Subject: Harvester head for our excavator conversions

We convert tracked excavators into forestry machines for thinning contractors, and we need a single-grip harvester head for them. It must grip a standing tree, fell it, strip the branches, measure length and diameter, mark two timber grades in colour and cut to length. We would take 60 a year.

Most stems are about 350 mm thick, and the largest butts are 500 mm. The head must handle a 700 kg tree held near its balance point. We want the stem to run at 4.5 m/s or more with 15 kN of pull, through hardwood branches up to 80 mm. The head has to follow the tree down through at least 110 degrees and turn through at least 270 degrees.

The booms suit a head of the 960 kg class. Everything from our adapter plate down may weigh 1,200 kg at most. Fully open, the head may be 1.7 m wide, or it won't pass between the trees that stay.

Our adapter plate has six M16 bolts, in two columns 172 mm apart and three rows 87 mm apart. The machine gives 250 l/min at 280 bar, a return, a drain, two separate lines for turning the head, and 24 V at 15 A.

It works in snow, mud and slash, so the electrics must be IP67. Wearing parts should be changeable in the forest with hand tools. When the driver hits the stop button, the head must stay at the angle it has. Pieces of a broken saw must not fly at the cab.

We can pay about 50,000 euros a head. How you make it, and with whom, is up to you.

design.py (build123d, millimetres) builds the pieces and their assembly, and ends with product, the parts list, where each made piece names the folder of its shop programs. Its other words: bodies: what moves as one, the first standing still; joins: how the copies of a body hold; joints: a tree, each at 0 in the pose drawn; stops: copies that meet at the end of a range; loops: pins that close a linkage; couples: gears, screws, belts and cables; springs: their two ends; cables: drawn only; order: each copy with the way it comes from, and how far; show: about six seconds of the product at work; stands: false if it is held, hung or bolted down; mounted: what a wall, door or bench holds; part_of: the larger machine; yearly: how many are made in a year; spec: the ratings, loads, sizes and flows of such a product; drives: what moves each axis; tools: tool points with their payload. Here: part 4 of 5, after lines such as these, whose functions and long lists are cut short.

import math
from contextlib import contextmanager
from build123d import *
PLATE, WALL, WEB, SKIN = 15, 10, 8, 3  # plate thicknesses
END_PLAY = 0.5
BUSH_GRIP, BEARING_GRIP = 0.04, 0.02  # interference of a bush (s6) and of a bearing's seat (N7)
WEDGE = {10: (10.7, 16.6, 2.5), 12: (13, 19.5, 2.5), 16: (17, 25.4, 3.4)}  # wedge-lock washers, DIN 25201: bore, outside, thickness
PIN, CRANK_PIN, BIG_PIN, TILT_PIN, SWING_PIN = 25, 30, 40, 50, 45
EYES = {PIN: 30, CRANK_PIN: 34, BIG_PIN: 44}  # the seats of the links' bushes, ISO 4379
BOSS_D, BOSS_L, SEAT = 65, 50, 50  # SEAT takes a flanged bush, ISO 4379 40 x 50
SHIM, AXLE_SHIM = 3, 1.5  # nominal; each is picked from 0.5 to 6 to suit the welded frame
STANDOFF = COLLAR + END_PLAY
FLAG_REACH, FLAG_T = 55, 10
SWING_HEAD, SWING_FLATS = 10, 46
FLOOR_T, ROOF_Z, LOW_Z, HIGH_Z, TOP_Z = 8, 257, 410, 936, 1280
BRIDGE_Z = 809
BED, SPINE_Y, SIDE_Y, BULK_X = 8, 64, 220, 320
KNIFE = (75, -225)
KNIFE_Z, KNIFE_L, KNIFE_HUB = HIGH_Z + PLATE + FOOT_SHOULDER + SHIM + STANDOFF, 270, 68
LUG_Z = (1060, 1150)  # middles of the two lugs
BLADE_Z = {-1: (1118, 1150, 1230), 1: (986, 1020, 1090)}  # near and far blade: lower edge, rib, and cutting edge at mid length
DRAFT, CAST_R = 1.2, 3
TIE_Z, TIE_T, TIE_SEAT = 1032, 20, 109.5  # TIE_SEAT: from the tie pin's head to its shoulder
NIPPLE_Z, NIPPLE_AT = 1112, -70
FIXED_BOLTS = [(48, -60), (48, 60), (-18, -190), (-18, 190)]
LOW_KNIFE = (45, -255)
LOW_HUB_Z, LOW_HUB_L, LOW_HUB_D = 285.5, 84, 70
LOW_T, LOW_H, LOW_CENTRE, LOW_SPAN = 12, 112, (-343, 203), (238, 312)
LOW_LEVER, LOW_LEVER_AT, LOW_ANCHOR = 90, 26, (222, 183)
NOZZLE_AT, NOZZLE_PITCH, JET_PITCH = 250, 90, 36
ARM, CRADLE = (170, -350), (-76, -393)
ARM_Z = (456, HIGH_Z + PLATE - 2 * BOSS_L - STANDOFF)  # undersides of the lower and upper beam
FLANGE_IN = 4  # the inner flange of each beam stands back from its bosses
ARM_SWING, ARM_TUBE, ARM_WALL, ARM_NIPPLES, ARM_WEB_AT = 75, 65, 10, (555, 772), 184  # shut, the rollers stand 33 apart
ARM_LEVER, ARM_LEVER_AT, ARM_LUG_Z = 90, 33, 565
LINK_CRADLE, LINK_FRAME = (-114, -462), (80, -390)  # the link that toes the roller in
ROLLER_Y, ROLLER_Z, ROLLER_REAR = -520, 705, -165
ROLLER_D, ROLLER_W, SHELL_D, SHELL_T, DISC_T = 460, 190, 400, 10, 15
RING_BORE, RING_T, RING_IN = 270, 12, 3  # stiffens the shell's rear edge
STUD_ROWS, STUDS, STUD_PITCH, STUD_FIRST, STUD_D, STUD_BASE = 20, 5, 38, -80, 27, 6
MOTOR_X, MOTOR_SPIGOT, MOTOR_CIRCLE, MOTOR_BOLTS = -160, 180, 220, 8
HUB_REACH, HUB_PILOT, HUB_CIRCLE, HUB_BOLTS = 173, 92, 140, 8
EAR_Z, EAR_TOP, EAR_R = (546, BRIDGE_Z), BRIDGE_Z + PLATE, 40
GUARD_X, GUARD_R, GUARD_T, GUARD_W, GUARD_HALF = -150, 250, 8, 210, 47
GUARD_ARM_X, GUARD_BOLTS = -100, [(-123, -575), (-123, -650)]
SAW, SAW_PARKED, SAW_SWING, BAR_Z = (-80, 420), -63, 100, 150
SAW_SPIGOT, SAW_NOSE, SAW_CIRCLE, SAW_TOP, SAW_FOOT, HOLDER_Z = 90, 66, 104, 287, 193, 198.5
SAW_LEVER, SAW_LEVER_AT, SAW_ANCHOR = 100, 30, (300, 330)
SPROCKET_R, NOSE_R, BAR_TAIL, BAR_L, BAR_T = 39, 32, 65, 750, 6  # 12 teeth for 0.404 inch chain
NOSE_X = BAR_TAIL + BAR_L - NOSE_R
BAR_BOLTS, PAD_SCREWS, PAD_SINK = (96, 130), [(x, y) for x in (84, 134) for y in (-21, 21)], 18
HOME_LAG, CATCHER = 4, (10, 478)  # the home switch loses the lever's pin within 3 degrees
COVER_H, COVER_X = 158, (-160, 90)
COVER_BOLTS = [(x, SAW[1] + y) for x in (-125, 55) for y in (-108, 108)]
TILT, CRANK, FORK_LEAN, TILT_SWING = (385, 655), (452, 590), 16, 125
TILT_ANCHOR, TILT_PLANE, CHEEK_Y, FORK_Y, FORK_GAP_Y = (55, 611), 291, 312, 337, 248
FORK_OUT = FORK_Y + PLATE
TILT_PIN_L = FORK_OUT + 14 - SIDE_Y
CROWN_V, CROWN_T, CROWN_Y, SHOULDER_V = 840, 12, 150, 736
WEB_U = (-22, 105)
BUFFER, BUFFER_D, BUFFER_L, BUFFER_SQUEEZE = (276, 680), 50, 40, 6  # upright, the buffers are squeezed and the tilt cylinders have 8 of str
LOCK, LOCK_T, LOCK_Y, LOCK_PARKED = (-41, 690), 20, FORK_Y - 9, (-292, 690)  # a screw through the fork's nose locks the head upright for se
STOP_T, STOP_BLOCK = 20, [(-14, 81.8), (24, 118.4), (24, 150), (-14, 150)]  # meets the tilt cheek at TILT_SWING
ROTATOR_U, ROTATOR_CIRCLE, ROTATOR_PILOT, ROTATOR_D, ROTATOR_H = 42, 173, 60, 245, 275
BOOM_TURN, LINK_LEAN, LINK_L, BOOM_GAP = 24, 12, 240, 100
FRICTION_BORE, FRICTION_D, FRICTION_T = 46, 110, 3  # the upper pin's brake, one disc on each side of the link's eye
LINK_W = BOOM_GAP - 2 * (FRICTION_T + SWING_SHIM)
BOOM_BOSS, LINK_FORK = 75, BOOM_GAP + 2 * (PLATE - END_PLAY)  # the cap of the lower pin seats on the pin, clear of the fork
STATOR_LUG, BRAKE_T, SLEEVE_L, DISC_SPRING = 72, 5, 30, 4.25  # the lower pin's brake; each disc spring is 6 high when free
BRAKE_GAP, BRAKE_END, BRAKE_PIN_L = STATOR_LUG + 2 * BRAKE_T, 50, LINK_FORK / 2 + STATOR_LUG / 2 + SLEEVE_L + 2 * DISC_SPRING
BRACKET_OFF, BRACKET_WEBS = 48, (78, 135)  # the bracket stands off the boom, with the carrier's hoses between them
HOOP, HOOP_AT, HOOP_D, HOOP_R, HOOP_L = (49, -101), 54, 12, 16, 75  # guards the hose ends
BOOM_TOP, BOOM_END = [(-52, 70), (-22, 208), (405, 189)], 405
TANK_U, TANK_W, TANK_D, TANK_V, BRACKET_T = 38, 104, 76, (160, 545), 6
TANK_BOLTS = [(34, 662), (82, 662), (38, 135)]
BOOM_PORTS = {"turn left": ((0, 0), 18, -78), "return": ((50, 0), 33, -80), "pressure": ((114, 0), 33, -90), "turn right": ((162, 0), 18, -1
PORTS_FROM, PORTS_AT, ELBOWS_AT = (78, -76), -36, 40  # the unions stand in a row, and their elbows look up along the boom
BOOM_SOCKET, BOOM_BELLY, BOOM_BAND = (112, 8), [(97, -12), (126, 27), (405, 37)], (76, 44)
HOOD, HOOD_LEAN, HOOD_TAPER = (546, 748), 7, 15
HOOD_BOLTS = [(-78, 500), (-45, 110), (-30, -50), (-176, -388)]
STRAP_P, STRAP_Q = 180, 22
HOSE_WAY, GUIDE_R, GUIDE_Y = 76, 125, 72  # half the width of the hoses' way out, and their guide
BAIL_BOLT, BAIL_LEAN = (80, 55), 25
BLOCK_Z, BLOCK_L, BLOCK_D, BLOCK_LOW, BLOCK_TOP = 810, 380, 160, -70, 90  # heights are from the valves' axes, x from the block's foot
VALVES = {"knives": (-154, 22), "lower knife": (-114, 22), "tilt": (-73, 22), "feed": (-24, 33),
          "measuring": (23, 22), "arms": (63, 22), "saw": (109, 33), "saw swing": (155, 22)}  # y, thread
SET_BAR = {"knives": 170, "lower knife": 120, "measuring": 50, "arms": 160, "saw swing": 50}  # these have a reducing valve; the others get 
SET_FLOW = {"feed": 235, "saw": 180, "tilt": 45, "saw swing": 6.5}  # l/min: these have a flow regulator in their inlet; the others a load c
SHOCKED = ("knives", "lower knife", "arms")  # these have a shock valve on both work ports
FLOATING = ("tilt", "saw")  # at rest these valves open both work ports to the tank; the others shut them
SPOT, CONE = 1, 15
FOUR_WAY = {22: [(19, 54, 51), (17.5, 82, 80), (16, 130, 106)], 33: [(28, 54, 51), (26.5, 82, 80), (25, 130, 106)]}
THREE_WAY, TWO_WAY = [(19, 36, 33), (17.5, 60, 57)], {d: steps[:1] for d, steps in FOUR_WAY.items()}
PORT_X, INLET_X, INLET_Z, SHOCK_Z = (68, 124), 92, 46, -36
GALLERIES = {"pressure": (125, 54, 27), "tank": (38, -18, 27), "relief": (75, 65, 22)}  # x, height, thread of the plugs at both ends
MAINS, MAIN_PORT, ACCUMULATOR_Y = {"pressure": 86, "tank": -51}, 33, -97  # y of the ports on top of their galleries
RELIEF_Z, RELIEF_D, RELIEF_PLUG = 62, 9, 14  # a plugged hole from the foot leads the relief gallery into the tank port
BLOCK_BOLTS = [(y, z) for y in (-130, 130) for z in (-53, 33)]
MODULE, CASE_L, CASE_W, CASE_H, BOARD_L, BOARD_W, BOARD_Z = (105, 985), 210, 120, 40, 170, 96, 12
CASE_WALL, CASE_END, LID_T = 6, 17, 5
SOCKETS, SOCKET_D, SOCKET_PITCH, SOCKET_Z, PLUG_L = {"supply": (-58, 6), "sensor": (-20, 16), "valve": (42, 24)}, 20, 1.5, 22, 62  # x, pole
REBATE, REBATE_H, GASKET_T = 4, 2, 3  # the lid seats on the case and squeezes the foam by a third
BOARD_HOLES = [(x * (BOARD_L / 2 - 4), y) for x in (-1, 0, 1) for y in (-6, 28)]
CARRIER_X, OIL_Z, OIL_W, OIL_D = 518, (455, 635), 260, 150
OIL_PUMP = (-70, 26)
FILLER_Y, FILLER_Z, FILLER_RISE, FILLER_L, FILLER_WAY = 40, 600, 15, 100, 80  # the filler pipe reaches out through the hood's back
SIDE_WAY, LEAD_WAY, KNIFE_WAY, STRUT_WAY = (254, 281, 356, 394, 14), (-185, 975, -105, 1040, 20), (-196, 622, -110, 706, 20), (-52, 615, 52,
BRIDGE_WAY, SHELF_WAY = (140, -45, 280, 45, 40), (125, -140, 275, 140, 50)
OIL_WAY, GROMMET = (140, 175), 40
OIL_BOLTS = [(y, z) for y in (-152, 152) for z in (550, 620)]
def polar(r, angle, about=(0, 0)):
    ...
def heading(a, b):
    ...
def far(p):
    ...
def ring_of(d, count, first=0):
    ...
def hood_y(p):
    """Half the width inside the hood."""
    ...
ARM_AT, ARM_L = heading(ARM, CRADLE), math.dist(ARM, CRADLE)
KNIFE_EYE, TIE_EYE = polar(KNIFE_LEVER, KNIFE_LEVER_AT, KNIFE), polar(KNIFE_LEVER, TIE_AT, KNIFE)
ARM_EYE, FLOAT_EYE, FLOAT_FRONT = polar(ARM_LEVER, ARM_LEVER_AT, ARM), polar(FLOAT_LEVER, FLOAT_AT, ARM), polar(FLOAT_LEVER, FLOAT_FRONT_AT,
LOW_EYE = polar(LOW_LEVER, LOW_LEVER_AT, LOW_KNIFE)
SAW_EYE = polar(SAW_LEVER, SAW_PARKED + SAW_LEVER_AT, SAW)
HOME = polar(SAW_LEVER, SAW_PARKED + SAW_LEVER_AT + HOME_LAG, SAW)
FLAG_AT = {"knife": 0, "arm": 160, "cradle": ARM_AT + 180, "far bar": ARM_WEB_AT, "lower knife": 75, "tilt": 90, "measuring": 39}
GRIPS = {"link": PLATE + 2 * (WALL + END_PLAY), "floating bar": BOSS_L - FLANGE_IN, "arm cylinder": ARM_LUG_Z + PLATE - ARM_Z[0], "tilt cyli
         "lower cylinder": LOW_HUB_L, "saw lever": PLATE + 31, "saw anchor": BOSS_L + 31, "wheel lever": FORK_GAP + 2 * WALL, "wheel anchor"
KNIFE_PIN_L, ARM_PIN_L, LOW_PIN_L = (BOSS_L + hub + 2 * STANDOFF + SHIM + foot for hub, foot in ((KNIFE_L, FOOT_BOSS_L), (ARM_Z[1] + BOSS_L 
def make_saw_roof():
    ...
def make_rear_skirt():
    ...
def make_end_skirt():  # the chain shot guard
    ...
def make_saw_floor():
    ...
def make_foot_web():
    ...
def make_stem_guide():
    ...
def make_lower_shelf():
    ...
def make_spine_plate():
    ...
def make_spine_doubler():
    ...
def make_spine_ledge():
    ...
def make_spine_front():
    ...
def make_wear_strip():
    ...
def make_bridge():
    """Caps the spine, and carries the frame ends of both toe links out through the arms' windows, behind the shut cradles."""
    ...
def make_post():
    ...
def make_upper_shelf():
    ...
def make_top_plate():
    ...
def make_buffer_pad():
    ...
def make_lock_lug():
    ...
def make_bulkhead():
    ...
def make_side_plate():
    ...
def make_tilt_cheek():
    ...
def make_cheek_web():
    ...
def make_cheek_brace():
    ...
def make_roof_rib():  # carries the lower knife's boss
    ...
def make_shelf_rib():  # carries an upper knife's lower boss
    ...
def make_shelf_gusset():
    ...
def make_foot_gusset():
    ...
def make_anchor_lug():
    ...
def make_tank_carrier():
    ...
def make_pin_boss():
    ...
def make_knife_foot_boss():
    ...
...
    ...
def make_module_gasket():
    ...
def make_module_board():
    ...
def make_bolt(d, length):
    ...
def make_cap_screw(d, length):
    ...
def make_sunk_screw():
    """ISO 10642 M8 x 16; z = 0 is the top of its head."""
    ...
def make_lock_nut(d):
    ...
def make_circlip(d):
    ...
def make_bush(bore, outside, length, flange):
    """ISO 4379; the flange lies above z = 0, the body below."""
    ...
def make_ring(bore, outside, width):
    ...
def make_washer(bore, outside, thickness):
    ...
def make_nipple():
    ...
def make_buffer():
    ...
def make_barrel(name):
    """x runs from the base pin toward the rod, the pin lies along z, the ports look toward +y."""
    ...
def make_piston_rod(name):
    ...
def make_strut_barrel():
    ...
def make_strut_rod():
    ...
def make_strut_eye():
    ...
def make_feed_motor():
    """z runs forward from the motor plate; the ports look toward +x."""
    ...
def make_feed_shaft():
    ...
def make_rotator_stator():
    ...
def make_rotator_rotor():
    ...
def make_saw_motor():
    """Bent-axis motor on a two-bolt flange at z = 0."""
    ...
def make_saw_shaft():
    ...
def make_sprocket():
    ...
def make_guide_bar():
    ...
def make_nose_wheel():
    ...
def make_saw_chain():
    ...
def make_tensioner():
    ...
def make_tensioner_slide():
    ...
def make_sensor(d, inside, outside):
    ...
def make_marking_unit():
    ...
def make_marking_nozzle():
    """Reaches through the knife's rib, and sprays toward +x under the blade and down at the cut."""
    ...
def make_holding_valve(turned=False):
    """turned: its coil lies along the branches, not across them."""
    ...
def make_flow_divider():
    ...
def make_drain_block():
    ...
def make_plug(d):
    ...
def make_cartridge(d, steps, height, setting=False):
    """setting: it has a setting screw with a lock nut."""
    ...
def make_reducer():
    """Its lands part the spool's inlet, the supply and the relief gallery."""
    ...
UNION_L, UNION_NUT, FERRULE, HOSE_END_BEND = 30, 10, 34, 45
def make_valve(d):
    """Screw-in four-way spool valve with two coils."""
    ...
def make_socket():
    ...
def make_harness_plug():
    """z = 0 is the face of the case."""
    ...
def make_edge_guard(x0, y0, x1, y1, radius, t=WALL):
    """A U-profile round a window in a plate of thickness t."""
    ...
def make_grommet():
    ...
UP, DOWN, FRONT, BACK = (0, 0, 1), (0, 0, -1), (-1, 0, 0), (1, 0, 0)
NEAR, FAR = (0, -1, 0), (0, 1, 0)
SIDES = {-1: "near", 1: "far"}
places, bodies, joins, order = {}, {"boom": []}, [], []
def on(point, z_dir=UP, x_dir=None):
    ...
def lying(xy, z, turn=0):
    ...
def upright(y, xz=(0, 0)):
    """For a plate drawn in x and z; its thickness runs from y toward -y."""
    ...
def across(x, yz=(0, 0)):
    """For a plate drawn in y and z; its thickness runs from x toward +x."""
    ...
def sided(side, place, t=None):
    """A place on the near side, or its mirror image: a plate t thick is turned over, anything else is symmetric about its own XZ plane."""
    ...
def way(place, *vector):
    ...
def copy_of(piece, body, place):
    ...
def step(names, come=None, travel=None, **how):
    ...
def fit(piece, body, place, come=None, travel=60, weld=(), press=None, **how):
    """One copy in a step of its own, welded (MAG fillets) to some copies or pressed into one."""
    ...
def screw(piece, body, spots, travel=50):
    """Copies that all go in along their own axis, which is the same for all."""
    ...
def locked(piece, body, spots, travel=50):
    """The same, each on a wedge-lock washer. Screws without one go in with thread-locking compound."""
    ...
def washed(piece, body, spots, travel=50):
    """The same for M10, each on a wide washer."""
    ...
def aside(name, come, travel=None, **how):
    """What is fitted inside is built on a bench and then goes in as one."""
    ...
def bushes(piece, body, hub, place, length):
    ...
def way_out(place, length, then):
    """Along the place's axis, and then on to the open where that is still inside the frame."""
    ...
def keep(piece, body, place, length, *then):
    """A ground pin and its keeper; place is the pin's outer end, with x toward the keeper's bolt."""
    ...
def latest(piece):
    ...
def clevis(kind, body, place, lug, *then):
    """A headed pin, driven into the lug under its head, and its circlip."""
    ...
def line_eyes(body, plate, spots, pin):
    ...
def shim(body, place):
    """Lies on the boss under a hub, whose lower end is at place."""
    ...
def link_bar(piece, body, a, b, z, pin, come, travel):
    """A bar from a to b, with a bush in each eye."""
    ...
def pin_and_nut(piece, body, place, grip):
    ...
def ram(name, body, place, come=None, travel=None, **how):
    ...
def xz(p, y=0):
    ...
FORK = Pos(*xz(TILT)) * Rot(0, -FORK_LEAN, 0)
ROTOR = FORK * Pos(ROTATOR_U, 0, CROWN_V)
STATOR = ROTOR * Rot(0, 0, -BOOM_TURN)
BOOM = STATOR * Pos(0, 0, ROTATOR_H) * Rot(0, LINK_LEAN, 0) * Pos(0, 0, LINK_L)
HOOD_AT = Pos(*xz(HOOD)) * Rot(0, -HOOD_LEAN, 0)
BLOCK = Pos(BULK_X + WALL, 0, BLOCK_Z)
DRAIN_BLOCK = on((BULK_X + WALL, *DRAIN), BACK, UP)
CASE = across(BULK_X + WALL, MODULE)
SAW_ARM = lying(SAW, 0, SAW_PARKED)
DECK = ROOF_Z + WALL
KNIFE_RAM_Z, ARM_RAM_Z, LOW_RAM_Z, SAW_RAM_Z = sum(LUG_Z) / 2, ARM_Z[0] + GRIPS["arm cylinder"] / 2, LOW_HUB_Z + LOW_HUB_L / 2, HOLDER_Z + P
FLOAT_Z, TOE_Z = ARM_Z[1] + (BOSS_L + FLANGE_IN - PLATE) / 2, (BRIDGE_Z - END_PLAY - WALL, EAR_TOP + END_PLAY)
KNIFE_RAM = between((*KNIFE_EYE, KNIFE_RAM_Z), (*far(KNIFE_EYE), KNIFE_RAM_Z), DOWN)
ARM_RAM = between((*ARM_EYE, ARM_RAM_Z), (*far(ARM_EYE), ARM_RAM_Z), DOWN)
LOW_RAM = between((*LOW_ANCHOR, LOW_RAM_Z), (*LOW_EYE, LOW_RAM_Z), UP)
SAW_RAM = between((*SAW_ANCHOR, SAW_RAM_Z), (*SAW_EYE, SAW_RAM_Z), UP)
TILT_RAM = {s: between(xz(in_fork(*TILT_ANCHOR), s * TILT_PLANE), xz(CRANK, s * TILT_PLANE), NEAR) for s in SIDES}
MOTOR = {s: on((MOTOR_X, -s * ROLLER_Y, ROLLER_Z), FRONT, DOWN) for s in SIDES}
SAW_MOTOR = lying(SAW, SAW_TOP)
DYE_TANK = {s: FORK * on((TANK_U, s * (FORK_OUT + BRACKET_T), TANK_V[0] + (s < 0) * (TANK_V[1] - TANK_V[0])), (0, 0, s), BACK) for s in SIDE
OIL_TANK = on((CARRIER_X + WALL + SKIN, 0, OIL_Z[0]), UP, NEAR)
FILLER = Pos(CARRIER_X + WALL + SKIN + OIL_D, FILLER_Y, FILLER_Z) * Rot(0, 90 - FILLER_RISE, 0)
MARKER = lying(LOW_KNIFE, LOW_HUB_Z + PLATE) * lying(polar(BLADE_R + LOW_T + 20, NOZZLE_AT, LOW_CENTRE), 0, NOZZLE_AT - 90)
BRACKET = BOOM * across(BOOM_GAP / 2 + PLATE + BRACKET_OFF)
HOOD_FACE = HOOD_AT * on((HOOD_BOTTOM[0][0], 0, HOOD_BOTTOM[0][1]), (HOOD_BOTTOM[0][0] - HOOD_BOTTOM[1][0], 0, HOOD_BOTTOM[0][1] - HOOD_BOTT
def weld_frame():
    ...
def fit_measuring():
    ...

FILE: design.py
def fit_saw():
    S, B, under = "saw arm", "saw bar", BAR_Z - BAR_T / 2
    with aside("bar holder", DOWN, 300):
        hub = fit("Saw hub", S, SAW_ARM * Pos(0, 0, HOLDER_Z))
        fit("Bar holder", S, SAW_ARM * Pos(0, 0, HOLDER_Z), DOWN, 30, [hub])
        bushes("Bush 90", S, hub, SAW_ARM * Pos(0, 0, HOLDER_Z), ROOF_Z - 7 - STANDOFF - HOLDER_Z)
        ram("Saw", "saw", SAW_RAM, UP, 60)
        clevis("saw lever", S, on((*SAW_EYE, HOLDER_Z), DOWN), latest("Bar holder"))
        step([copy_of(piece, body, SAW_ARM * Pos(0, 0, BAR_Z + BAR_T / 2)) for piece, body in (("Chain tensioner", S), ("Tensioner slide", B))], DOWN, 60)
        screw("Screw M10x40", S, [SAW_ARM * on((*p, BAR_Z + BAR_T / 2 + PAD_SINK), DOWN) for p in PAD_SCREWS], 60)
    clevis("saw anchor", "frame", lying(SAW_ANCHOR, SAW_RAM_Z + 15.5 + BOSS_L), "Small boss-1")
    fit("Saw retainer", "frame", lying(SAW, SAW_FOOT - 6), DOWN, 220)
    screw("Screw M6x16", "frame", [on((SAW[0] + x, SAW[1] + y, SAW_FOOT - 6), DOWN) for x, y in ring_of(78, 4, 45)], 25)
    step([copy_of("Saw motor", "frame", SAW_MOTOR), copy_of("Saw motor shaft", "sprocket", SAW_MOTOR)], UP, 160)
    locked("Screw M12x30", "frame", [SAW_MOTOR * Pos(*p, 14) for p in ring_of(SAW_CIRCLE, 2, 90)])
    fit("Sprocket", "sprocket", lying(SAW, BAR_Z), DOWN, 180)
    fit("Sprocket washer", "sprocket", lying(SAW, BAR_Z - 13), DOWN, 160)
    locked("Bolt M10x20", "sprocket", [on((*SAW, BAR_Z - 13), DOWN)], 30)
    step([copy_of("Guide bar", B, SAW_ARM * Pos(0, 0, BAR_Z)), copy_of("Nose wheel", "nose wheel", SAW_ARM * Pos(NOSE_X, 0, BAR_Z))], None, path=[[0, 0, -40], [-900, 0, 0]])
    fit("Bar clamp", B, SAW_ARM * Pos(0, 0, under - WALL), DOWN, 160)
    locked("Bolt M12x35", B, [SAW_ARM * on((x, 0, under - WALL), DOWN) for x in BAR_BOLTS])
    fit("Saw chain", S, SAW_ARM * Pos(0, 0, BAR_Z), in_place="wound")
    fit("Chain catcher", "frame", lying(CATCHER, ROOF_Z), DOWN, 270)
    locked("Bolt M12x25", "frame", [lying(CATCHER, DECK)])
    screw("Home sensor", "frame", [lying(HOME, DECK)], 25)
    with aside("saw cover", FRONT, 300):
        cover = fit("Saw cover", "frame", across(0, (SAW[1], DECK)))
        fit("Saw cover front", "frame", across(COVER_X[0] - 4, (SAW[1], DECK)), FRONT, weld=[cover])
    screw("Washer M10", "frame", [lying(p, DECK + 4) for p in COVER_BOLTS], 12)
    screw("Bolt M10x16", "frame", [lying(p, DECK + 6) for p in COVER_BOLTS], 25)


def fit_lower_knife():
    K, hub_at = "lower knife", lying(LOW_KNIFE, LOW_HUB_Z)
    ram("Lower knife", "lower", LOW_RAM, way(LOW_RAM, 1, 0, 0), 620)
    clevis("lower cylinder", "frame", lying(LOW_ANCHOR, LOW_HUB_Z + LOW_HUB_L), latest("Anchor lug"), (0, 0, 90), (0, 200, 0))
    shim("frame", hub_at)
    with aside("lower knife", (-1, -0.4, 0), 260):
        blade = fit("Lower blade", K, hub_at * lying(LOW_CENTRE, 0, LOW_SPAN[0]))
        ribs = [fit("Lower knife rib", K, hub_at * Pos(0, 0, z), NEAR, weld=[blade]) for z in (0, LOW_HUB_L - PLATE)]
        root, turn = lower_web_line()[0], heading(*lower_web_line())
        fit("Lower knife web", K, hub_at * on((*polar(2, turn, root), PLATE), (*polar(1, turn - 90), 0), (*polar(1, turn), 0)), NEAR, 90, ribs)
        hub = fit("Lower knife hub", K, hub_at, UP, 100, ribs)
        bushes("Bush 40", K, hub, hub_at, LOW_HUB_L)
        fit("Marking unit", K, MARKER, way(MARKER, 0, 1, 0), 70)
        screw("Bolt M10x30", K, [MARKER * on((s * NOZZLE_PITCH / 2, 0, -PLATE), DOWN) for s in SIDES])
        screw("Marking nozzle", K, [MARKER * on((s * JET_PITCH / 2, 0, -PLATE), DOWN, NEAR) for s in SIDES], 30)
    keep("Lower knife pin", "frame", lying(LOW_KNIFE, LOW_Z + PLATE, FLAG_AT["lower knife"]), LOW_PIN_L)
    clevis("lower cylinder", K, lying(LOW_EYE, LOW_HUB_Z + LOW_HUB_L), ribs[1], (0, 0, 90), (0, -200, 0))


def fit_arm(s):
    A, at = f"{SIDES[s]} arm", lambda z, turn=0: lying(ARM, z, turn)
    (foot, head), housings = ARM_Z, []
    for z in TOE_Z:
        bar = fit("Toe link", f"{SIDES[s]} toe link", sided(s, lying(LINK_FRAME, z, heading(LINK_FRAME, LINK_CRADLE)), WALL), (-1, s, 0), 80)
    clevis("link", f"{SIDES[s]} toe link", lying(LINK_FRAME if s < 0 else far(LINK_FRAME), TOE_Z[1] + WALL), bar)
    shim("frame", sided(s, at(foot)))
    with aside(A, (0.4, s, 0), 260):
        tube = fit("Arm tube", A, sided(s, at(foot + BOSS_L, -90)))
        lug = fit("Arm lug", A, sided(s, at(ARM_LUG_Z, ARM_LEVER_AT), PLATE), DOWN, 90, [tube])
        web_at = sided(s, at(0, ARM_WEB_AT) * upright(PLATE / 2), PLATE)
        web = fit("Arm web", A, web_at, way(web_at, *BACK), weld=[tube, lug])
        for z, out, flanges in ((foot, DOWN, (("Arm mid flange", foot + BOSS_L - PLATE - FLANGE_IN), ("Arm foot flange", foot))), (head, UP, (("Arm top flange", head + FLANGE_IN), ("Arm top flange", head + BOSS_L - PLATE)))):
            housing = fit("Bush housing", A, sided(s, at(z)), out, weld=[tube])
            inner = fit(flanges[0][0], A, sided(s, at(flanges[0][1]), PLATE), out, weld=[housing, web])
            tip = fit("Arm boss", A, sided(s, lying(CRADLE, z)), out, weld=[inner])
            outer = fit(flanges[1][0], A, sided(s, at(flanges[1][1]), PLATE), out, weld=[housing, tip])
            fit("Arm strip", A, sided(s, at(z + PLATE + FLANGE_IN * (z == head), ARM_AT) * upright(36), 6), (0, s, 0), weld=[inner, outer])
            housings.append(housing)
        for housing, end in zip(housings, (on((*ARM, foot), DOWN), at(head + BOSS_L))):
            fit("Bush 40", A, sided(s, end), way(end), 45, press=housing)
        screw("Grease nipple", A, [sided(s, on((ARM[0], ARM[1] - ARM_TUBE / 2, z), NEAR, BACK)) for z in ARM_NIPPLES], 10)
    keep("Arm pin", "frame", sided(s, at(HIGH_Z + PLATE, FLAG_AT["arm"])), ARM_PIN_L)


def fit_cradle(s):
    C, R, out, motor = f"{SIDES[s]} cradle", f"{SIDES[s]} roller", (0, s, 0), MOTOR[s]
    housings, foot = [], ARM_Z[0] + BOSS_L + SHIM + STANDOFF
    shim(f"{SIDES[s]} arm", sided(s, lying(CRADLE, foot)))
    with aside(C, FRONT, 200):
        plate = fit("Motor plate", C, sided(s, across(MOTOR_X, (ROLLER_Y, ROLLER_Z)), PLATE))
        for piece, z, hub_z, end in (("Lower ear", EAR_Z[0], foot, DOWN), ("Upper ear", EAR_Z[1], ARM_Z[1] - STANDOFF - BOSS_L, UP)):
            ear = fit(piece, C, sided(s, Pos(0, 0, z), PLATE), BACK, weld=[plate])
            housings.append(fit("Bush housing", C, sided(s, lying(CRADLE, hub_z)), end, weld=[ear]))
        fit("Motor cover", C, sided(s, upright(-600), 6), out, weld=[plate, ear])
        for housing, end in zip(housings, (on((*CRADLE, foot), DOWN), lying(CRADLE, ARM_Z[1] - STANDOFF))):
            fit("Bush 40", C, sided(s, end), way(end), 45, press=housing)
        line_eyes(C, ear, [sided(s, lying(LINK_CRADLE, EAR_Z[1]))], CRANK_PIN)
    keep("Cradle pin", f"{SIDES[s]} arm", sided(s, lying(CRADLE, ARM_Z[1] + BOSS_L, FLAG_AT["cradle"])), ARM_Z[1] - ARM_Z[0] + BOSS_L)
    clevis("link", f"{SIDES[s]} toe link", lying(LINK_CRADLE if s < 0 else far(LINK_CRADLE), TOE_Z[1] + WALL), f"Toe link-{3 + s}")
    step([copy_of("Feed motor", C, motor), copy_of("Feed motor shaft", R, motor)], FRONT, 130)
    locked("Screw M12x30", C, [motor * Pos(*p, 15) for p in ring_of(MOTOR_CIRCLE, MOTOR_BOLTS, 22.5)])
    with aside(R, FRONT, 200):
        middle = motor * Pos(0, 0, MOTOR_X - ROLLER_REAR + ROLLER_W / 2)
        shell = fit("Roller shell", R, middle * Pos(0, 0, -ROLLER_W / 2))
        fit("Roller disc", R, motor * Pos(0, 0, HUB_REACH), FRONT, 30, [shell])
        fit("Roller ring", R, middle * Pos(0, 0, RING_IN - ROLLER_W / 2), BACK, 30, [shell])
        for k in range(STUD_ROWS):
            row = middle * Rot(0, 0, (k + 0.5) * 360 / STUD_ROWS) * on((SHELL_D / 2, 0, 0), BACK, (0, 0, (-1) ** k))
            fit("Stud bar", R, row, way(row), 30, [shell])
    locked("Screw M16x35", R, [motor * Pos(*p, HUB_REACH + DISC_T) for p in ring_of(HUB_CIRCLE, HUB_BOLTS)])
    with aside(f"{SIDES[s]} guard", out, 200):
        guard_at = on((GUARD_X, -s * ROLLER_Y, ROLLER_Z), FRONT, out)
        guard = fit("Guard", C, guard_at)
        rib = fit("Guard rib", C, guard_at * Pos(0, 0, GUARD_X - MOTOR_X - PLATE), BACK, weld=[guard])
        for z in (EAR_Z[0] - PLATE, EAR_TOP):
            fit("Guard arm", C, sided(s, Pos(0, 0, z), PLATE), BACK, weld=[rib])
    for z, end in ((EAR_Z[0] - PLATE, DOWN), (EAR_TOP + PLATE, UP)):
        locked("Bolt M16x35", C, [sided(s, on((*p, z), end, BACK)) for p in GUARD_BOLTS], 40)


def fit_rollers():
    for s in SIDES:
        fit_arm(s)
    bar = heading(FLOAT_EYE, far(FLOAT_FRONT))
    link_bar("Floating bar", "floating bar", FLOAT_EYE, far(FLOAT_FRONT), FLOAT_Z, BIG_PIN, (*polar(1, bar + 1), 0), 800)
    clevis("floating bar", "near arm", on((*FLOAT_EYE, ARM_Z[1] + FLANGE_IN), DOWN), "Arm top flange-1")
    keep("Far bar pin", "far arm", lying(far(FLOAT_FRONT), ARM_Z[1] + BOSS_L, -FLAG_AT["far bar"]), GRIPS["floating bar"])
    ram("Arm", "arm", ARM_RAM, path=[[6, 0, 0], [0, -800, 0]])
    for k, (s, side) in enumerate(SIDES.items(), 1):
        clevis("arm cylinder", f"{side} arm", lying(ARM_EYE if s < 0 else far(ARM_EYE), ARM_LUG_Z + PLATE), f"Arm lug-{k}")
    for s in SIDES:
        fit_cradle(s)

def fit_upper_knives():
    fit("Fixed knife", "frame", Pos(0, 0, TOP_Z + PLATE), UP)
    locked("Bolt M16x35", "frame", [on((*p, TOP_Z), DOWN) for p in FIXED_BOLTS], 40)
    for s in (1, -1):
        K, hub_at = f"{SIDES[s]} knife", lying(KNIFE if s < 0 else far(KNIFE), KNIFE_Z)
        shim("frame", hub_at)
        with aside(K, (0, s, 0), 600 if s < 0 else 200):
            knife = fit(K.capitalize(), K, hub_at)
            bushes("Bush 40", K, knife, hub_at, KNIFE_L)
            hub = KNIFE_HUB / 2 + 2 - abs(NIPPLE_Z - BLADE_Z[s][1]) * math.tan(math.radians(DRAFT))
            screw("Grease nipple", K, [sided(s, on((*polar(hub + 0.1, NIPPLE_AT, KNIFE), NIPPLE_Z), (*polar(1, NIPPLE_AT), 0), UP))], 10)
            if s < 0:
                link_bar("Tie bar", "tie bar", TIE_EYE, far(KNIFE_EYE), TIE_Z, PIN, DOWN, 80)
                fit("Tie pin", K, on((*TIE_EYE, TIE_Z - END_PLAY), DOWN), DOWN, 140)
        keep("Knife pin", "frame", sided(s, lying(KNIFE, TOP_Z + PLATE, FLAG_AT["knife"])), KNIFE_PIN_L)
    ram("Knife", "knife", KNIFE_RAM, None, path=[[16, 0, 0], [0, -600, 0]])
    top = LUG_Z[1] + PLATE / 2
    pin_and_nut("Knife cylinder pin", "near knife", lying(KNIFE_EYE, top), top - LUG_Z[0] + PLATE / 2 + END_PLAY)
    pin_and_nut("Long cylinder pin", "far knife", lying(far(KNIFE_EYE), top), top - TIE_Z + END_PLAY)


def seat(mouth, out, x_dir=None):
    """On a port's spot face."""
    return BLOCK * on(Vector(mouth) - Vector(out) * SPOT, out, x_dir)


def port_at(valve, k):
    return seat((PORT_X[k], VALVES[valve][0], BLOCK_LOW), DOWN, FAR if (valve, k) in (("feed", 0), ("tilt", 1)) else BACK)


def fitting(valve, k):
    return TEES.get((valve, k), "Adaptor")


def gallery_end(name, s):
    x, z, _ = GALLERIES[name]
    return seat((x, s * BLOCK_L / 2, z), (0, s, 0))


def socket_at(name):
    return CASE * on((SOCKETS[name][0], CASE_W / 2, SOCKET_Z), FAR, BACK)


ELBOW = {name: seat((GALLERIES[name][0], y, BLOCK_TOP), UP, BACK) for name, y in MAINS.items()}
TEES = {("feed", 0): "Tee", ("feed", 1): "Flow divider", ("tilt", 0): "Holding valve", ("tilt", 1): "Rod holding valve", ("saw swing", 1): "Tee"}


def fit_controls():
    F = "frame"
    fit("Drain block", F, DRAIN_BLOCK, path=way_out(DRAIN_BLOCK, 15, [(0, 120, 0), (0, 0, 130), (300, 0, 0)]))
    with aside("head module", BACK, 260):
        fit("Module case", F, CASE)
        fit("Module board", F, CASE * Pos(0, 0, BOARD_Z), BACK)
        for name in SOCKETS:
            screw(f"{name.capitalize()} socket", F, [socket_at(name)], 12)
        screw("Screw M3x6", F, [CASE * Pos(*p, BOARD_Z + 1.6) for p in BOARD_HOLES])
        fit("Module gasket", F, CASE * Pos(0, 0, CASE_H - REBATE_H), BACK, 10)
        fit("Module lid", F, CASE * Pos(0, 0, CASE_H), BACK, 10)
        screw("Screw M4x12", F, [CASE * Pos(*p, CASE_H + LID_T) for p in lid_screws()], 20)
    screw("Screw M6x50", F, [CASE * Pos(*p, CASE_H) for p in case_corners()], 60)
    for name in SOCKETS:
        screw(f"{name.capitalize()} plug", F, [socket_at(name)], 16)
    with aside("valve block", BACK, 260):
        fit("Manifold", F, BLOCK)
        screw(f"Port plug M{RELIEF_PLUG}", F, [seat((0, MAINS["tank"], RELIEF_Z), FRONT)], 15)
        for name, (_, _, d) in GALLERIES.items():
            for s in SIDES:
                screw(f"Port plug M{d}", F, [gallery_end(name, s)], 22)
        tops = {name: seat((INLET_X, y, BLOCK_TOP), UP, BACK) for name, (y, _) in VALVES.items()}
        screw("Cavity plug", F, [place for name, place in tops.items() if name not in SET_BAR], 62)
        for place in ELBOW.values():
            screw("Elbow", F, [place], 22)
        screw("Reducing valve", F, [tops[name] for name in SET_BAR], 62)
        for name, (y, d) in VALVES.items():
            screw(f"{name.capitalize()} flow regulator" if name in SET_FLOW else "Check valve", F, [seat((BLOCK_D, y, INLET_Z), BACK, FAR)], 55)
            if name in SHOCKED:
                screw("Shock valve", F, [seat((BLOCK_D, y, SHOCK_Z), BACK, UP)], 110)
            for k in (0, 1):
                kind = fitting(name, k)
                screw(f"{kind} M{port_size(name)}" if kind in ("Adaptor", "Tee") else kind, F, [port_at(name, k)], 22)
        for name, (y, d) in VALVES.items():
            screw(f"{'Float valve' if name in FLOATING else 'Valve'} M{d}", F, [seat((BLOCK_D, y, 0), BACK, UP)], 110)
        screw("Accumulator", F, [seat((GALLERIES["pressure"][0], ACCUMULATOR_Y, BLOCK_TOP), UP)], 18)
    for y, z in BLOCK_BOLTS:
        head = BLOCK * on((-WALL, y, z), FRONT)
        for piece, at, travel in (("Lock washer M12", 0, 5), ("Bolt M12x25", WEDGE[12][2], 27)):
            fit(piece, F, head * Pos(0, 0, at), path=way_out(head, travel, [(-45, 0, 0), (0, math.copysign(45, y), 0), (0, 0, -60), (0, math.copysign(100, y), 0)]))
    with aside("oil tank", BACK, 100):
        height = OIL_Z[1] - OIL_Z[0]
        back = fit("Oil tank back", F, across(CARRIER_X + WALL))
        wall = fit("Oil tank", F, OIL_TANK * Pos(0, 0, SKIN), BACK, weld=[back])
        fit("Oil tank floor", F, OIL_TANK, DOWN, weld=[wall, back])
        top = fit("Oil tank top", F, OIL_TANK * Pos(0, 0, height - SKIN), UP, weld=[wall, back])
        fit("Tank neck", F, OIL_TANK * Pos(*OIL_PUMP, height - SKIN), UP, weld=[top])
        fit("Filler pipe", F, FILLER, BACK, weld=[wall])
        screw("Filler cap", F, [FILLER * Pos(0, 0, FILLER_L)], 20)
        screw("Chain oil pump", F, [OIL_TANK * Pos(*OIL_PUMP, height + 15)], 160)
    screw("Bolt M8x12", F, [on((CARRIER_X + WALL + SKIN, *p), BACK) for p in OIL_BOLTS], 20)


def fit_fork():
    K, webs, anchors, housings = "fork", [], [], []
    with aside("fork", UP, 720):
        crown = fit("Crown", K, FORK * across(0))
        for piece, u in zip(("Front web", "Rear web"), WEB_U):
            webs.append(fit(piece, K, FORK * across(u), way(FORK, *DOWN), weld=[crown]))
        for s in SIDES:
            fit("Fork lug", K, FORK * sided(s, upright(PLATE + 21 - TILT_PLANE), PLATE), (0, s, 0), 100, webs)
        for s in SIDES:
            arm = fit("Fork arm", K, FORK * sided(s, upright(-FORK_Y), PLATE), (0, s, 0), weld=[crown, *webs])
            fit("Stop block", K, FORK * sided(s, upright(STOP_T - FORK_Y), STOP_T), (0, -s, 0), 30, [arm, webs[0]])
            anchors.append(fit("Crank boss", K, FORK * sided(s, upright(-CHEEK_Y, TILT_ANCHOR)), (0, s, 0), weld=[arm]))
            housings.append(fit("Fork boss", K, FORK * sided(s, upright(-CHEEK_Y - PLATE - STANDOFF)), (0, s, 0), weld=[arm]))
        for s, anchor, housing in zip(SIDES, anchors, housings):
            fit("Bush 50", K, FORK * sided(s, on((0, -CHEEK_Y - PLATE - STANDOFF, 0), FAR, BACK)), (0, -s, 0), 40, press=housing)
            screw("Buffer", K, [FORK * on((WEB_U[0], s * BUFFER[0], BUFFER[1]), FRONT)], 12)
            ram("Tilt", f"{SIDES[s]} tilt", TILT_RAM[s], path=[way(TILT_RAM[s], 120, 0, 0), [0, -14 * s, 0], way(TILT_RAM[s], 600, 0, 0)])
            clevis("tilt cylinder", K, FORK * on(xz(TILT_ANCHOR, s * (CHEEK_Y + BOSS_L)), (0, s, 0)), anchor)
        screw("Screw M16x45", K, [FORK * across(WEB_U[1] + WEB, LOCK_PARKED)], 50)
        step([copy_of("Rotator rotor", K, ROTOR), copy_of("Rotator stator", "rotator", STATOR)], way(ROTOR), 60)
        locked("Screw M16x35", K, [ROTOR * on((*p, -CROWN_T), DOWN) for p in ring_of(ROTATOR_CIRCLE, 6)])
    for k, s in enumerate(SIDES, 1):
        keep("Tilt pin", "frame", on(xz(TILT, s * SIDE_Y), (0, -s, 0), (polar(1, FLAG_AT["tilt"])[0], 0, polar(1, FLAG_AT["tilt"])[1])), TILT_PIN_L, (0, 0, 120), (300, 0, 0))
        screw("Grease nipple", "frame", [on(xz(TILT, s * (SIDE_Y + TILT_PIN_L)), (0, s, 0))], 10)
        clevis("tilt cylinder", "frame", on(xz(CRANK, s * (CHEEK_Y + PLATE)), (0, s, 0)), f"Tilt cheek-{k}")


def fit_dye_tanks():
    K, height = "fork", TANK_V[1] - TANK_V[0]
    for s, side in SIDES.items():
        tank, out, mouths = DYE_TANK[s], (0, s, 0), []
        with aside(f"{side} dye tank", out, 60):
            back = fit("Dye tank back", K, FORK * sided(s, upright(-FORK_OUT), BRACKET_T))
            wall = fit("Dye tank", K, tank * Pos(0, 0, SKIN), out, weld=[back])
            for z, end in ((0, -1), (height - SKIN, 1)):
                plate = fit("Dye tank end", K, tank * Pos(0, 0, z), way(tank, 0, 0, end), weld=[wall, back])
                neck = tank * on((0, TANK_D / 2, z + SKIN * (end < 0)), (0, 0, end))
                fit("Tank neck", K, neck, way(neck), weld=[plate])
                mouths.append(neck * Pos(0, 0, 18))
        screw("Bolt M10x16", K, [FORK * on(xz(p, s * (FORK_OUT + BRACKET_T)), out) for p in TANK_BOLTS], 25)
        for mouth in mouths:
            screw("Filler cap" if way(mouth)[2] > 0 else "Tank outlet", K, [mouth], 20)


def strap_at(s):
    """The hood's inside at a strap's middle, z outward and x along q."""
    return HOOD_AT * on((STRAP_P, s * hood_y(STRAP_P), 0), (math.tan(math.radians(HOOD_TAPER)), s, 0), UP)


def fit_hood():
    F = "frame"
    for half, bolts, come in (("Lower", HOOD_BOLTS[2:], BACK), ("Upper", HOOD_BOLTS[:2], way(HOOD_AT, 1, 0, 0))):
        with aside(f"{half.lower()} hood", come, 420):
            back = fit(f"{half} hood back", F, HOOD_AT * upright(0))
            for s, side in SIDES.items():
                fit(f"{half} hood {side}", F, HOOD_AT, (0, s, 0), weld=[back])
            if half == "Lower":
                fit("Hose guide", F, HOOD_FACE * Pos(0, 0, -BAIL_BOLT[1]), way(HOOD_FACE, 0, 1, 0), weld=[back])
                for s in SIDES:
                    fit("Hood strap", F, strap_at(s) * Pos(0, 0, -WALL), way(strap_at(s), *DOWN), 20)
                    washed("Bolt M10x16", F, [strap_at(s) * Pos(-STRAP_Q, 0, SKIN)], 20)
        for s in SIDES:
            for p in bolts:
                (washed if p == HOOD_BOLTS[-1] else locked)("Bolt M10x16", F, [HOOD_AT * on(xz(p, s * (SIDE_Y + WALL + SKIN)), (0, s, 0))], 20)
    bail = HOOD_FACE * Pos(0, BAIL_BOLT[0], 0) * Rot(BAIL_LEAN, 0, 0)
    fit("Hose bail", F, bail, way(HOOD_FACE, 0, 1, 0), 100)
    for s in SIDES:
        washed("Bolt M10x16", F, [strap_at(s) * Pos(STRAP_Q, 0, SKIN)], 20)
        screw("Bolt M10x25", F, [bail * on((s * (GUIDE_Y + 4), 0, 0), (s, 0, 0))], 30)
        screw("Lock nut M10", F, [bail * on((s * (GUIDE_Y - 4), 0, 0), (-s, 0, 0))], 20)


def hose_end_at(name):
    return BRACKET * lying(boom_port(name), PLATE + UNION_L, BOOM_PORTS[name][2])


def hang_on_boom():
    B, half, side = "boom", BOOM_GAP / 2 + PLATE, way(BOOM, *BACK)
    lower = BOOM * on((0, -LINK_FORK / 2, -LINK_L), NEAR, BACK)
    with aside("swing link", way(BOOM), 120):
        swing = fit("Swing link", "link", BOOM * on((0, 0, 0), FRONT, UP))
        for s in SIDES:
            fit("Bush 45", "link", BOOM * on((s * LINK_W / 2, 0, 0), (-s, 0, 0)), way(BOOM, s, 0, 0), 50, press=swing)
    fit("Brake disc", "link", lower * Pos(0, 0, (BRAKE_GAP - LINK_FORK) / 2 - BRAKE_T), way(BOOM, *BACK), 110)
    fit("Brake pin", "link", lower, way(lower), 150)
    screw("Grease nipple", "link", [lower * Pos(0, 0, SWING_HEAD)], 10)
    tail = lower * on((0, 0, -BRAKE_PIN_L), DOWN)
    for piece, place in (("Brake sleeve", Pos(0, 0, -2 * DISC_SPRING - SLEEVE_L)), ("Disc spring", Pos(0, 0, -2 * DISC_SPRING)), ("Disc spring", Rot(180, 0, 0)), ("Pin cap", Pos())):
        fit(piece, "link", tail * place, way(tail), 45)
    locked("Screw M16x35", "link", [tail * Pos(0, 0, FLAG_T)])
    with aside("boom tip", way(BOOM), 160):
        web = fit("Boom web", B, BOOM * across(0))
        cheeks = [fit("Boom cheek", B, BOOM * across(x), way(BOOM, x, 0, 0), weld=[web]) for x in (-half, BOOM_GAP / 2)]
        for x, cheek in zip((-half, BOOM_GAP / 2), cheeks):
            fit("Boom boss", B, BOOM * across(x), way(BOOM, x, 0, 0), 20, [cheek])
        fit("Boom belly", B, BOOM * across(0), way(BOOM, *DOWN), 120, cheeks)
        fit("Boom flange", B, BOOM * upright(BOOM_END + PLATE), way(BOOM, *FAR), weld=cheeks)
        band = BOOM * across(0) * boom_face().location * Pos(0, sum(BOOM_BAND) - BOOM_BAND[1] / 2, 0)
        fit("Boom band", B, band, way(band), 20, [web])
        webs = [fit("Bracket web", B, BOOM * upright(y + PLATE, (half, 0)), side, weld=cheeks[1:]) for y in BRACKET_WEBS]
        bracket = fit("Hose bracket", B, BRACKET, side, weld=webs)
        fit("Hose hoop", B, BRACKET * lying(HOOP, PLATE, HOOP_AT), side, weld=[bracket])
        for name, (_, d, _) in BOOM_PORTS.items():
            place = BRACKET * lying(boom_port(name), PLATE, ELBOWS_AT)
            fit(f"Union M{d}", B, place, way(place, *DOWN), PLATE + UNION_L + 2)
            screw(f"Union nut M{d}", B, [place], UNION_L + 2)
            screw(f"Hose end M{d}", B, [hose_end_at(name)], 20)
        screw("Boom socket", B, [BRACKET * Pos(*BOOM_SOCKET, PLATE)], 30)
    for s in SIDES:
        for piece, x in (("Friction disc", LINK_W / 2), ("Shim 45", LINK_W / 2 + FRICTION_T)):
            fit(piece, B, BOOM * on((s * x, 0, 0), (s, 0, 0)), way(BOOM, 0, -1, -0.6), 150)
    fit("Swing pin", B, BOOM * on((-half, 0, 0), FRONT), way(BOOM, *FRONT), 140)
    screw("Grease nipple", B, [BOOM * on((-half - SWING_HEAD, 0, 0), FRONT)], 10)
    fit("Swing damper", B, BOOM * across(half), side, 20)
    screw("Screw M16x45", B, [BOOM * across(half + 20)], 100)


def guard_edges():
    for s in SIDES:
        fit("Side edge guard", "frame", sided(s, upright(-SIDE_Y), WALL), (0, s, 0), 20)
    for name in ("Lead", "Knife hose", "Strut hose"):
        fit(f"{name} edge guard", "frame", across(BULK_X), BACK, 20)
    fit("Grommet", "frame", lying(OIL_WAY, ROOF_Z), DOWN, 20)
    fit("Bridge edge guard", "frame", Pos(0, 0, BRIDGE_Z), UP, 20)
    fit("Shelf edge guard", "frame", Pos(0, 0, HIGH_Z), UP, 20)


weld_frame()
guard_edges()
fit_measuring()
fit_saw()
fit_lower_knife()
fit_rollers()
fit_upper_knives()
fit_fork()
fit_controls()
fit_dye_tanks()
fit_hood()
hang_on_boom()


def copies(piece, shape):
    return [place * shape for place in places[piece]]


if __name__ == "__main__":
    assembly = Compound(children=[
        *copies("Saw roof", make_saw_roof()),  # Saw roof
        *copies("Knife foot boss", make_knife_foot_boss()),  # Knife foot boss
        *copies("Pin boss", make_pin_boss()),  # Pin boss
        *copies("Roof rib", make_roof_rib()),  # Roof rib
        *copies("Saw housing", make_saw_housing()),  # Saw housing
        *copies("Small boss", make_small_boss()),  # Small boss
        *copies("Rear skirt", make_rear_skirt()),  # Rear skirt
        *copies("End skirt", make_end_skirt()),  # End skirt
        *copies("Saw floor", make_saw_floor()),  # Saw floor
        *copies("Foot web", make_foot_web()),  # Foot web
        *copies("Stem guide", make_stem_guide()),  # Stem guide
        *copies("Lower shelf", make_lower_shelf()),  # Lower shelf
        *copies("Arm foot boss", make_arm_foot_boss()),  # Arm foot boss
        *copies("Spine plate", make_spine_plate()),  # Spine plate
        *copies("Spine doubler", make_spine_doubler()),  # Spine doubler
        *copies("Spine front", make_spine_front()),  # Spine front
        *copies("Bridge", make_bridge()),  # Bridge
        *copies("Bulkhead", make_bulkhead()),  # Bulkhead
        *copies("Spine ledge", make_spine_ledge()),  # Spine ledge
        *copies("Post", make_post()),  # Post
        *copies("Upper shelf", make_upper_shelf()),  # Upper shelf
        *copies("Wear strip", make_wear_strip()),  # Wear strip
        *copies("Sunk screw M8x16", make_sunk_screw()),  # Sunk screw M8x16
        *copies("Shelf rib", make_shelf_rib()),  # Shelf rib
        *copies("Side plate", make_side_plate()),  # Side plate
        *copies("Tilt boss", make_tilt_boss()),  # Tilt boss
        *copies("Crank boss", make_crank_boss()),  # Crank boss
        *copies("Cheek brace", make_cheek_brace()),  # Cheek brace
        *copies("Cheek web", make_cheek_web()),  # Cheek web
        *copies("Tilt cheek", make_tilt_cheek()),  # Tilt cheek
        *copies("Shelf gusset", make_shelf_gusset()),  # Shelf gusset
        *copies("Foot gusset", make_foot_gusset()),  # Foot gusset
        *copies("Anchor lug", make_anchor_lug()),  # Anchor lug
        *copies("Tank carrier", make_tank_carrier()),  # Tank carrier
        *copies("Top plate", make_top_plate()),  # Top plate
        *copies("Buffer pad", make_buffer_pad()),  # Buffer pad
        *copies("Lock lug", make_lock_lug()),  # Lock lug
        *copies("Eye bush 25", make_ring(PIN, EYES[PIN] + BUSH_GRIP, TIE_T)),  # Eye bush 25
        *copies("Eye bush 30", make_ring(CRANK_PIN, EYES[CRANK_PIN] + BUSH_GRIP, PLATE)),  # Eye bush 30
        *copies("Eye bush 40", make_ring(BIG_PIN, EYES[BIG_PIN] + BUSH_GRIP, PLATE)),  # Eye bush 40
        *copies("Side edge guard", make_edge_guard(*SIDE_WAY)),  # Side edge guard
        *copies("Lead edge guard", make_edge_guard(*LEAD_WAY)),  # Lead edge guard
        *copies("Knife hose edge guard", make_edge_guard(*KNIFE_WAY)),  # Knife hose edge guard
        *copies("Strut hose edge guard", make_edge_guard(*STRUT_WAY)),  # Strut hose edge guard
        *copies("Bridge edge guard", make_edge_guard(*BRIDGE_WAY, t=PLATE)),  # Bridge edge guard
        *copies("Shelf edge guard", make_edge_guard(*SHELF_WAY, t=PLATE)),  # Shelf edge guard
        *copies("Grommet", make_grommet()),  # Grommet
        *copies("Strut barrel", make_strut_barrel()),  # Strut barrel
        *copies("Strut rod", make_strut_rod()),  # Strut rod
        *copies("Wheel spring", make_wheel_spring()),  # Wheel spring
        *copies("Strut eye", make_strut_eye()),  # Strut eye
        *copies("Wheel anchor pin", make_wheel_anchor_pin()),  # Wheel anchor pin
        *copies("Circlip 25", make_circlip(PIN)),  # Circlip 25
        *copies("Measuring hub", make_measuring_hub()),  # Measuring hub
        *copies("Measuring arm", make_measuring_arm()),  # Measuring arm
        *copies("Bush 25", make_bush(PIN, 32, 30, 38)),  # Bush 25
        *copies("Wheel hub", make_wheel_hub()),  # Wheel hub
        *copies("Measuring wheel", make_measuring_wheel()),  # Measuring wheel
        *copies("Screw M6x16", make_cap_screw(6, 16)),  # Screw M6x16
        *copies("Bearing 6005 outer", make_ring(32.1, 47, 12)),  # Bearing 6005 outer
        *copies("Bearing 6005 inner", make_ring(25, 32, 12)),  # Bearing 6005 inner
        *copies("Spacer", make_spacer()),  # Spacer
        *copies("Wheel axle", make_wheel_axle()),  # Wheel axle
        *copies("Lock nut M20", make_lock_nut(20)),  # Lock nut M20
        *copies("Length sensor", make_sensor(12, 29, 14)),  # Length sensor
        *copies("Measuring pin", make_measuring_pin()),  # Measuring pin
        *copies("Keeper", make_keeper()),  # Keeper
        *copies("Lock washer M12", make_washer(*WEDGE[12])),  # Lock washer M12
        *copies("Bolt M12x25", make_bolt(12, 25)),  # Bolt M12x25
        *copies("Bolt M10x20", make_bolt(10, 20)),  # Bolt M10x20
        *copies("Wheel lever pin", make_wheel_lever_pin()),  # Wheel lever pin
        *copies("Middle roller", make_middle_roller()),  # Middle roller
        *copies("Bearing 6205 outer", make_ring(33.7, 52, 15)),  # Bearing 6205 outer
        *copies("Bearing 6205 inner", make_ring(25, 33.6, 15)),  # Bearing 6205 inner
        *copies("Long spacer", make_long_spacer()),  # Long spacer
        *copies("Shim 25", make_washer(PIN + 0.2, 35, AXLE_SHIM)),  # Shim 25
        *copies("Middle axle", make_middle_axle()),  # Middle axle
        *copies("Saw hub", make_saw_hub()),  # Saw hub
        *copies("Bar holder", make_bar_holder()),  # Bar holder
        *copies("Bush 90", make_bush(SAW_SPIGOT, 100, 25, 112)),  # Bush 90
        *copies("Saw barrel", make_barrel("Saw")),  # Saw barrel
        *copies("Saw rod", make_piston_rod("Saw")),  # Saw rod
        *copies("Saw lever pin", make_saw_lever_pin()),  # Saw lever pin
        *copies("Chain tensioner", make_tensioner()),  # Chain tensioner
        *copies("Tensioner slide", make_tensioner_slide()),  # Tensioner slide
        *copies("Screw M10x40", make_cap_screw(10, 40)),  # Screw M10x40
        *copies("Saw anchor pin", make_saw_anchor_pin()),  # Saw anchor pin
        *copies("Saw retainer", make_saw_retainer()),  # Saw retainer
        *copies("Saw motor", make_saw_motor()),  # Saw motor
        *copies("Saw motor shaft", make_saw_shaft()),  # Saw motor shaft
        *copies("Screw M12x30", make_cap_screw(12, 30)),  # Screw M12x30
        *copies("Sprocket", make_sprocket()),  # Sprocket
        *copies("Sprocket washer", make_ring(10.5, 36, 4)),  # Sprocket washer
        *copies("Lock washer M10", make_washer(*WEDGE[10])),  # Lock washer M10
        *copies("Guide bar", make_guide_bar()),  # Guide bar
        *copies("Nose wheel", make_nose_wheel()),  # Nose wheel
        *copies("Bar clamp", make_bar_clamp()),  # Bar clamp
        *copies("Bolt M12x35", make_bolt(12, 35)),  # Bolt M12x35
        *copies("Saw chain", make_saw_chain()),  # Saw chain
        *copies("Chain catcher", make_chain_catcher()),  # Chain catcher
        *copies("Home sensor", make_sensor(18, 12, 45)),  # Home sensor
        *copies("Saw cover", make_saw_cover()),  # Saw cover
        *copies("Saw cover front", make_saw_cover_front()),  # Saw cover front
        *copies("Washer M10", make_washer(10.5, 20, 2)),  # Washer M10
        *copies("Bolt M10x16", make_bolt(10, 16)),  # Bolt M10x16
        *copies("Lower knife barrel", make_barrel("Lower knife")),  # Lower knife barrel
        *copies("Lower knife rod", make_piston_rod("Lower knife")),  # Lower knife rod
        *copies("Lower cylinder pin", make_lower_cylinder_pin()),  # Lower cylinder pin
        *copies("Shim 40", make_washer(BIG_PIN + 0.2, 62, SHIM)),  # Shim 40
        *copies("Lower blade", make_lower_blade()),  # Lower blade
        *copies("Lower knife rib", make_lower_knife_rib()),  # Lower knife rib
        *copies("Lower knife web", make_lower_knife_web()),  # Lower knife web
        *copies("Lower knife hub", make_lower_knife_hub()),  # Lower knife hub
        *copies("Bush 40", make_bush(BIG_PIN, SEAT, 40, 58)),  # Bush 40
        *copies("Marking unit", make_marking_unit()),  # Marking unit
        *copies("Marking nozzle", make_marking_nozzle()),  # Marking nozzle
        *copies("Bolt M10x30", make_bolt(10, 30)),  # Bolt M10x30
        *copies("Lower knife pin", make_lower_knife_pin()),  # Lower knife pin
        *copies("Toe link", make_toe_link()),  # Toe link
        *copies("Link pin", make_link_pin()),  # Link pin
        *copies("Arm tube", make_arm_tube()),  # Arm tube
        *copies("Arm lug", make_arm_lug()),  # Arm lug
        *copies("Arm web", make_arm_web()),  # Arm web
        *copies("Bush housing", make_bush_housing()),  # Bush housing
        *copies("Arm mid flange", make_arm_mid_flange()),  # Arm mid flange
        *copies("Arm boss", make_arm_boss()),  # Arm boss
        *copies("Arm foot flange", make_arm_foot_flange()),  # Arm foot flange
        *copies("Arm strip", make_arm_strip()),  # Arm strip
        *copies("Arm top flange", make_arm_top_flange()),  # Arm top flange
        *copies("Grease nipple", make_nipple()),  # Grease nipple
        *copies("Arm pin", make_arm_pin()),  # Arm pin
        *copies("Floating bar", make_floating_bar()),  # Floating bar
        *copies("Floating bar pin", make_floating_bar_pin()),  # Floating bar pin
        *copies("Circlip 40", make_circlip(BIG_PIN)),  # Circlip 40
        *copies("Far bar pin", make_far_bar_pin()),  # Far bar pin
        *copies("Arm barrel", make_barrel("Arm")),  # Arm barrel
        *copies("Arm rod", make_piston_rod("Arm")),  # Arm rod
        *copies("Arm cylinder pin", make_arm_cylinder_pin()),  # Arm cylinder pin
        *copies("Motor plate", make_motor_plate()),  # Motor plate
        *copies("Lower ear", make_lower_ear()),  # Lower ear
        *copies("Upper ear", make_upper_ear()),  # Upper ear
        *copies("Motor cover", make_motor_cover()),  # Motor cover
        *copies("Cradle pin", make_cradle_pin()),  # Cradle pin
        *copies("Feed motor", make_feed_motor()),  # Feed motor
        *copies("Feed motor shaft", make_feed_shaft()),  # Feed motor shaft
        *copies("Roller shell", make_roller_shell()),  # Roller shell
        *copies("Roller disc", make_roller_disc()),  # Roller disc
        *copies("Roller ring", make_roller_ring()),  # Roller ring
        *copies("Stud bar", make_stud_bar()),  # Stud bar
        *copies("Lock washer M16", make_washer(*WEDGE[16])),  # Lock washer M16
        *copies("Screw M16x35", make_cap_screw(16, 35)),  # Screw M16x35
        *copies("Guard", make_guard()),  # Guard
        *copies("Guard rib", make_guard_rib()),  # Guard rib
        *copies("Guard arm", make_guard_arm()),  # Guard arm
        *copies("Fixed knife", make_fixed_knife()),  # Fixed knife
        *copies("Bolt M16x35", make_bolt(16, 35)),  # Bolt M16x35
        *copies("Far knife", make_far_knife()),  # Far knife
        *copies("Knife pin", make_knife_pin()),  # Knife pin
        *copies("Near knife", make_near_knife()),  # Near knife
        *copies("Tie bar", make_tie_bar()),  # Tie bar
        *copies("Tie pin", make_tie_pin()),  # Tie pin
        *copies("Knife barrel", make_barrel("Knife")),  # Knife barrel
        *copies("Knife rod", make_piston_rod("Knife")),  # Knife rod
        *copies("Knife cylinder pin", make_knife_cylinder_pin()),  # Knife cylinder pin
        *copies("Long cylinder pin", make_long_cylinder_pin()),  # Long cylinder pin
        *copies("Crown", make_crown()),  # Crown
        *copies("Front web", make_front_web()),  # Front web
        *copies("Rear web", make_rear_web()),  # Rear web
        *copies("Fork lug", make_fork_lug()),  # Fork lug
        *copies("Fork arm", make_fork_arm()),  # Fork arm
        *copies("Stop block", make_stop_block()),  # Stop block
        *copies("Fork boss", make_fork_boss()),  # Fork boss
        *copies("Bush 50", make_bush(TILT_PIN, 60, 39, 72)),  # Bush 50
        *copies("Buffer", make_buffer()),  # Buffer
        *copies("Tilt barrel", make_barrel("Tilt")),  # Tilt barrel
        *copies("Tilt rod", make_piston_rod("Tilt")),  # Tilt rod
        *copies("Tilt cylinder pin", make_tilt_cylinder_pin()),  # Tilt cylinder pin
        *copies("Circlip 30", make_circlip(CRANK_PIN)),  # Circlip 30
        *copies("Rotator rotor", make_rotator_rotor()),  # Rotator rotor

        *copies("Rotator stator", make_rotator_stator()),  # Rotator stator
        *copies("Tilt pin", make_tilt_pin()),  # Tilt pin
        *copies("Drain block", make_drain_block()),  # Drain block
        *copies("Module case", make_module_case()),  # Module case
        *copies("Supply socket", make_socket()),  # Supply socket
        *copies("Sensor socket", make_socket()),  # Sensor socket
        *copies("Valve socket", make_socket()),  # Valve socket
        *copies("Supply plug", make_harness_plug()),  # Supply plug
        *copies("Sensor plug", make_harness_plug()),  # Sensor plug
        *copies("Valve plug", make_harness_plug()),  # Valve plug
        *copies("Module board", make_module_board()),  # Module board
        *copies("Screw M3x6", make_cap_screw(3, 6)),  # Screw M3x6
        *copies("Module gasket", make_module_gasket()),  # Module gasket
        *copies("Module lid", make_module_lid()),  # Module lid
        *copies("Screw M4x12", make_cap_screw(4, 12)),  # Screw M4x12
        *copies("Screw M6x50", make_cap_screw(6, 50)),  # Screw M6x50
        *copies("Manifold", make_manifold()),  # Manifold
        *copies("Port plug M14", make_plug(14)),  # Port plug M14
        *copies("Port plug M22", make_plug(22)),  # Port plug M22
        *copies("Valve M22", make_valve(22)),  # Valve M22
        *copies("Reducing valve", make_reducer()),  # Reducing valve
        *copies("Saw swing flow regulator", make_cartridge(22, TWO_WAY[22], 24, setting=True)),  # Saw swing flow regulator
        *copies("Saw flow regulator", make_cartridge(33, TWO_WAY[33], 24, setting=True)),  # Saw flow regulator
        *copies("Feed flow regulator", make_cartridge(33, TWO_WAY[33], 24, setting=True)),  # Feed flow regulator
        *copies("Tilt flow regulator", make_cartridge(22, TWO_WAY[22], 24, setting=True)),  # Tilt flow regulator
        *copies("Flow divider", make_flow_divider()),  # Flow divider
        *copies("Holding valve", make_holding_valve()),  # Holding valve
        *copies("Rod holding valve", make_holding_valve(turned=True)),  # Rod holding valve
        *copies("Shock valve", make_cartridge(22, FOUR_WAY[22], 30)),  # Shock valve
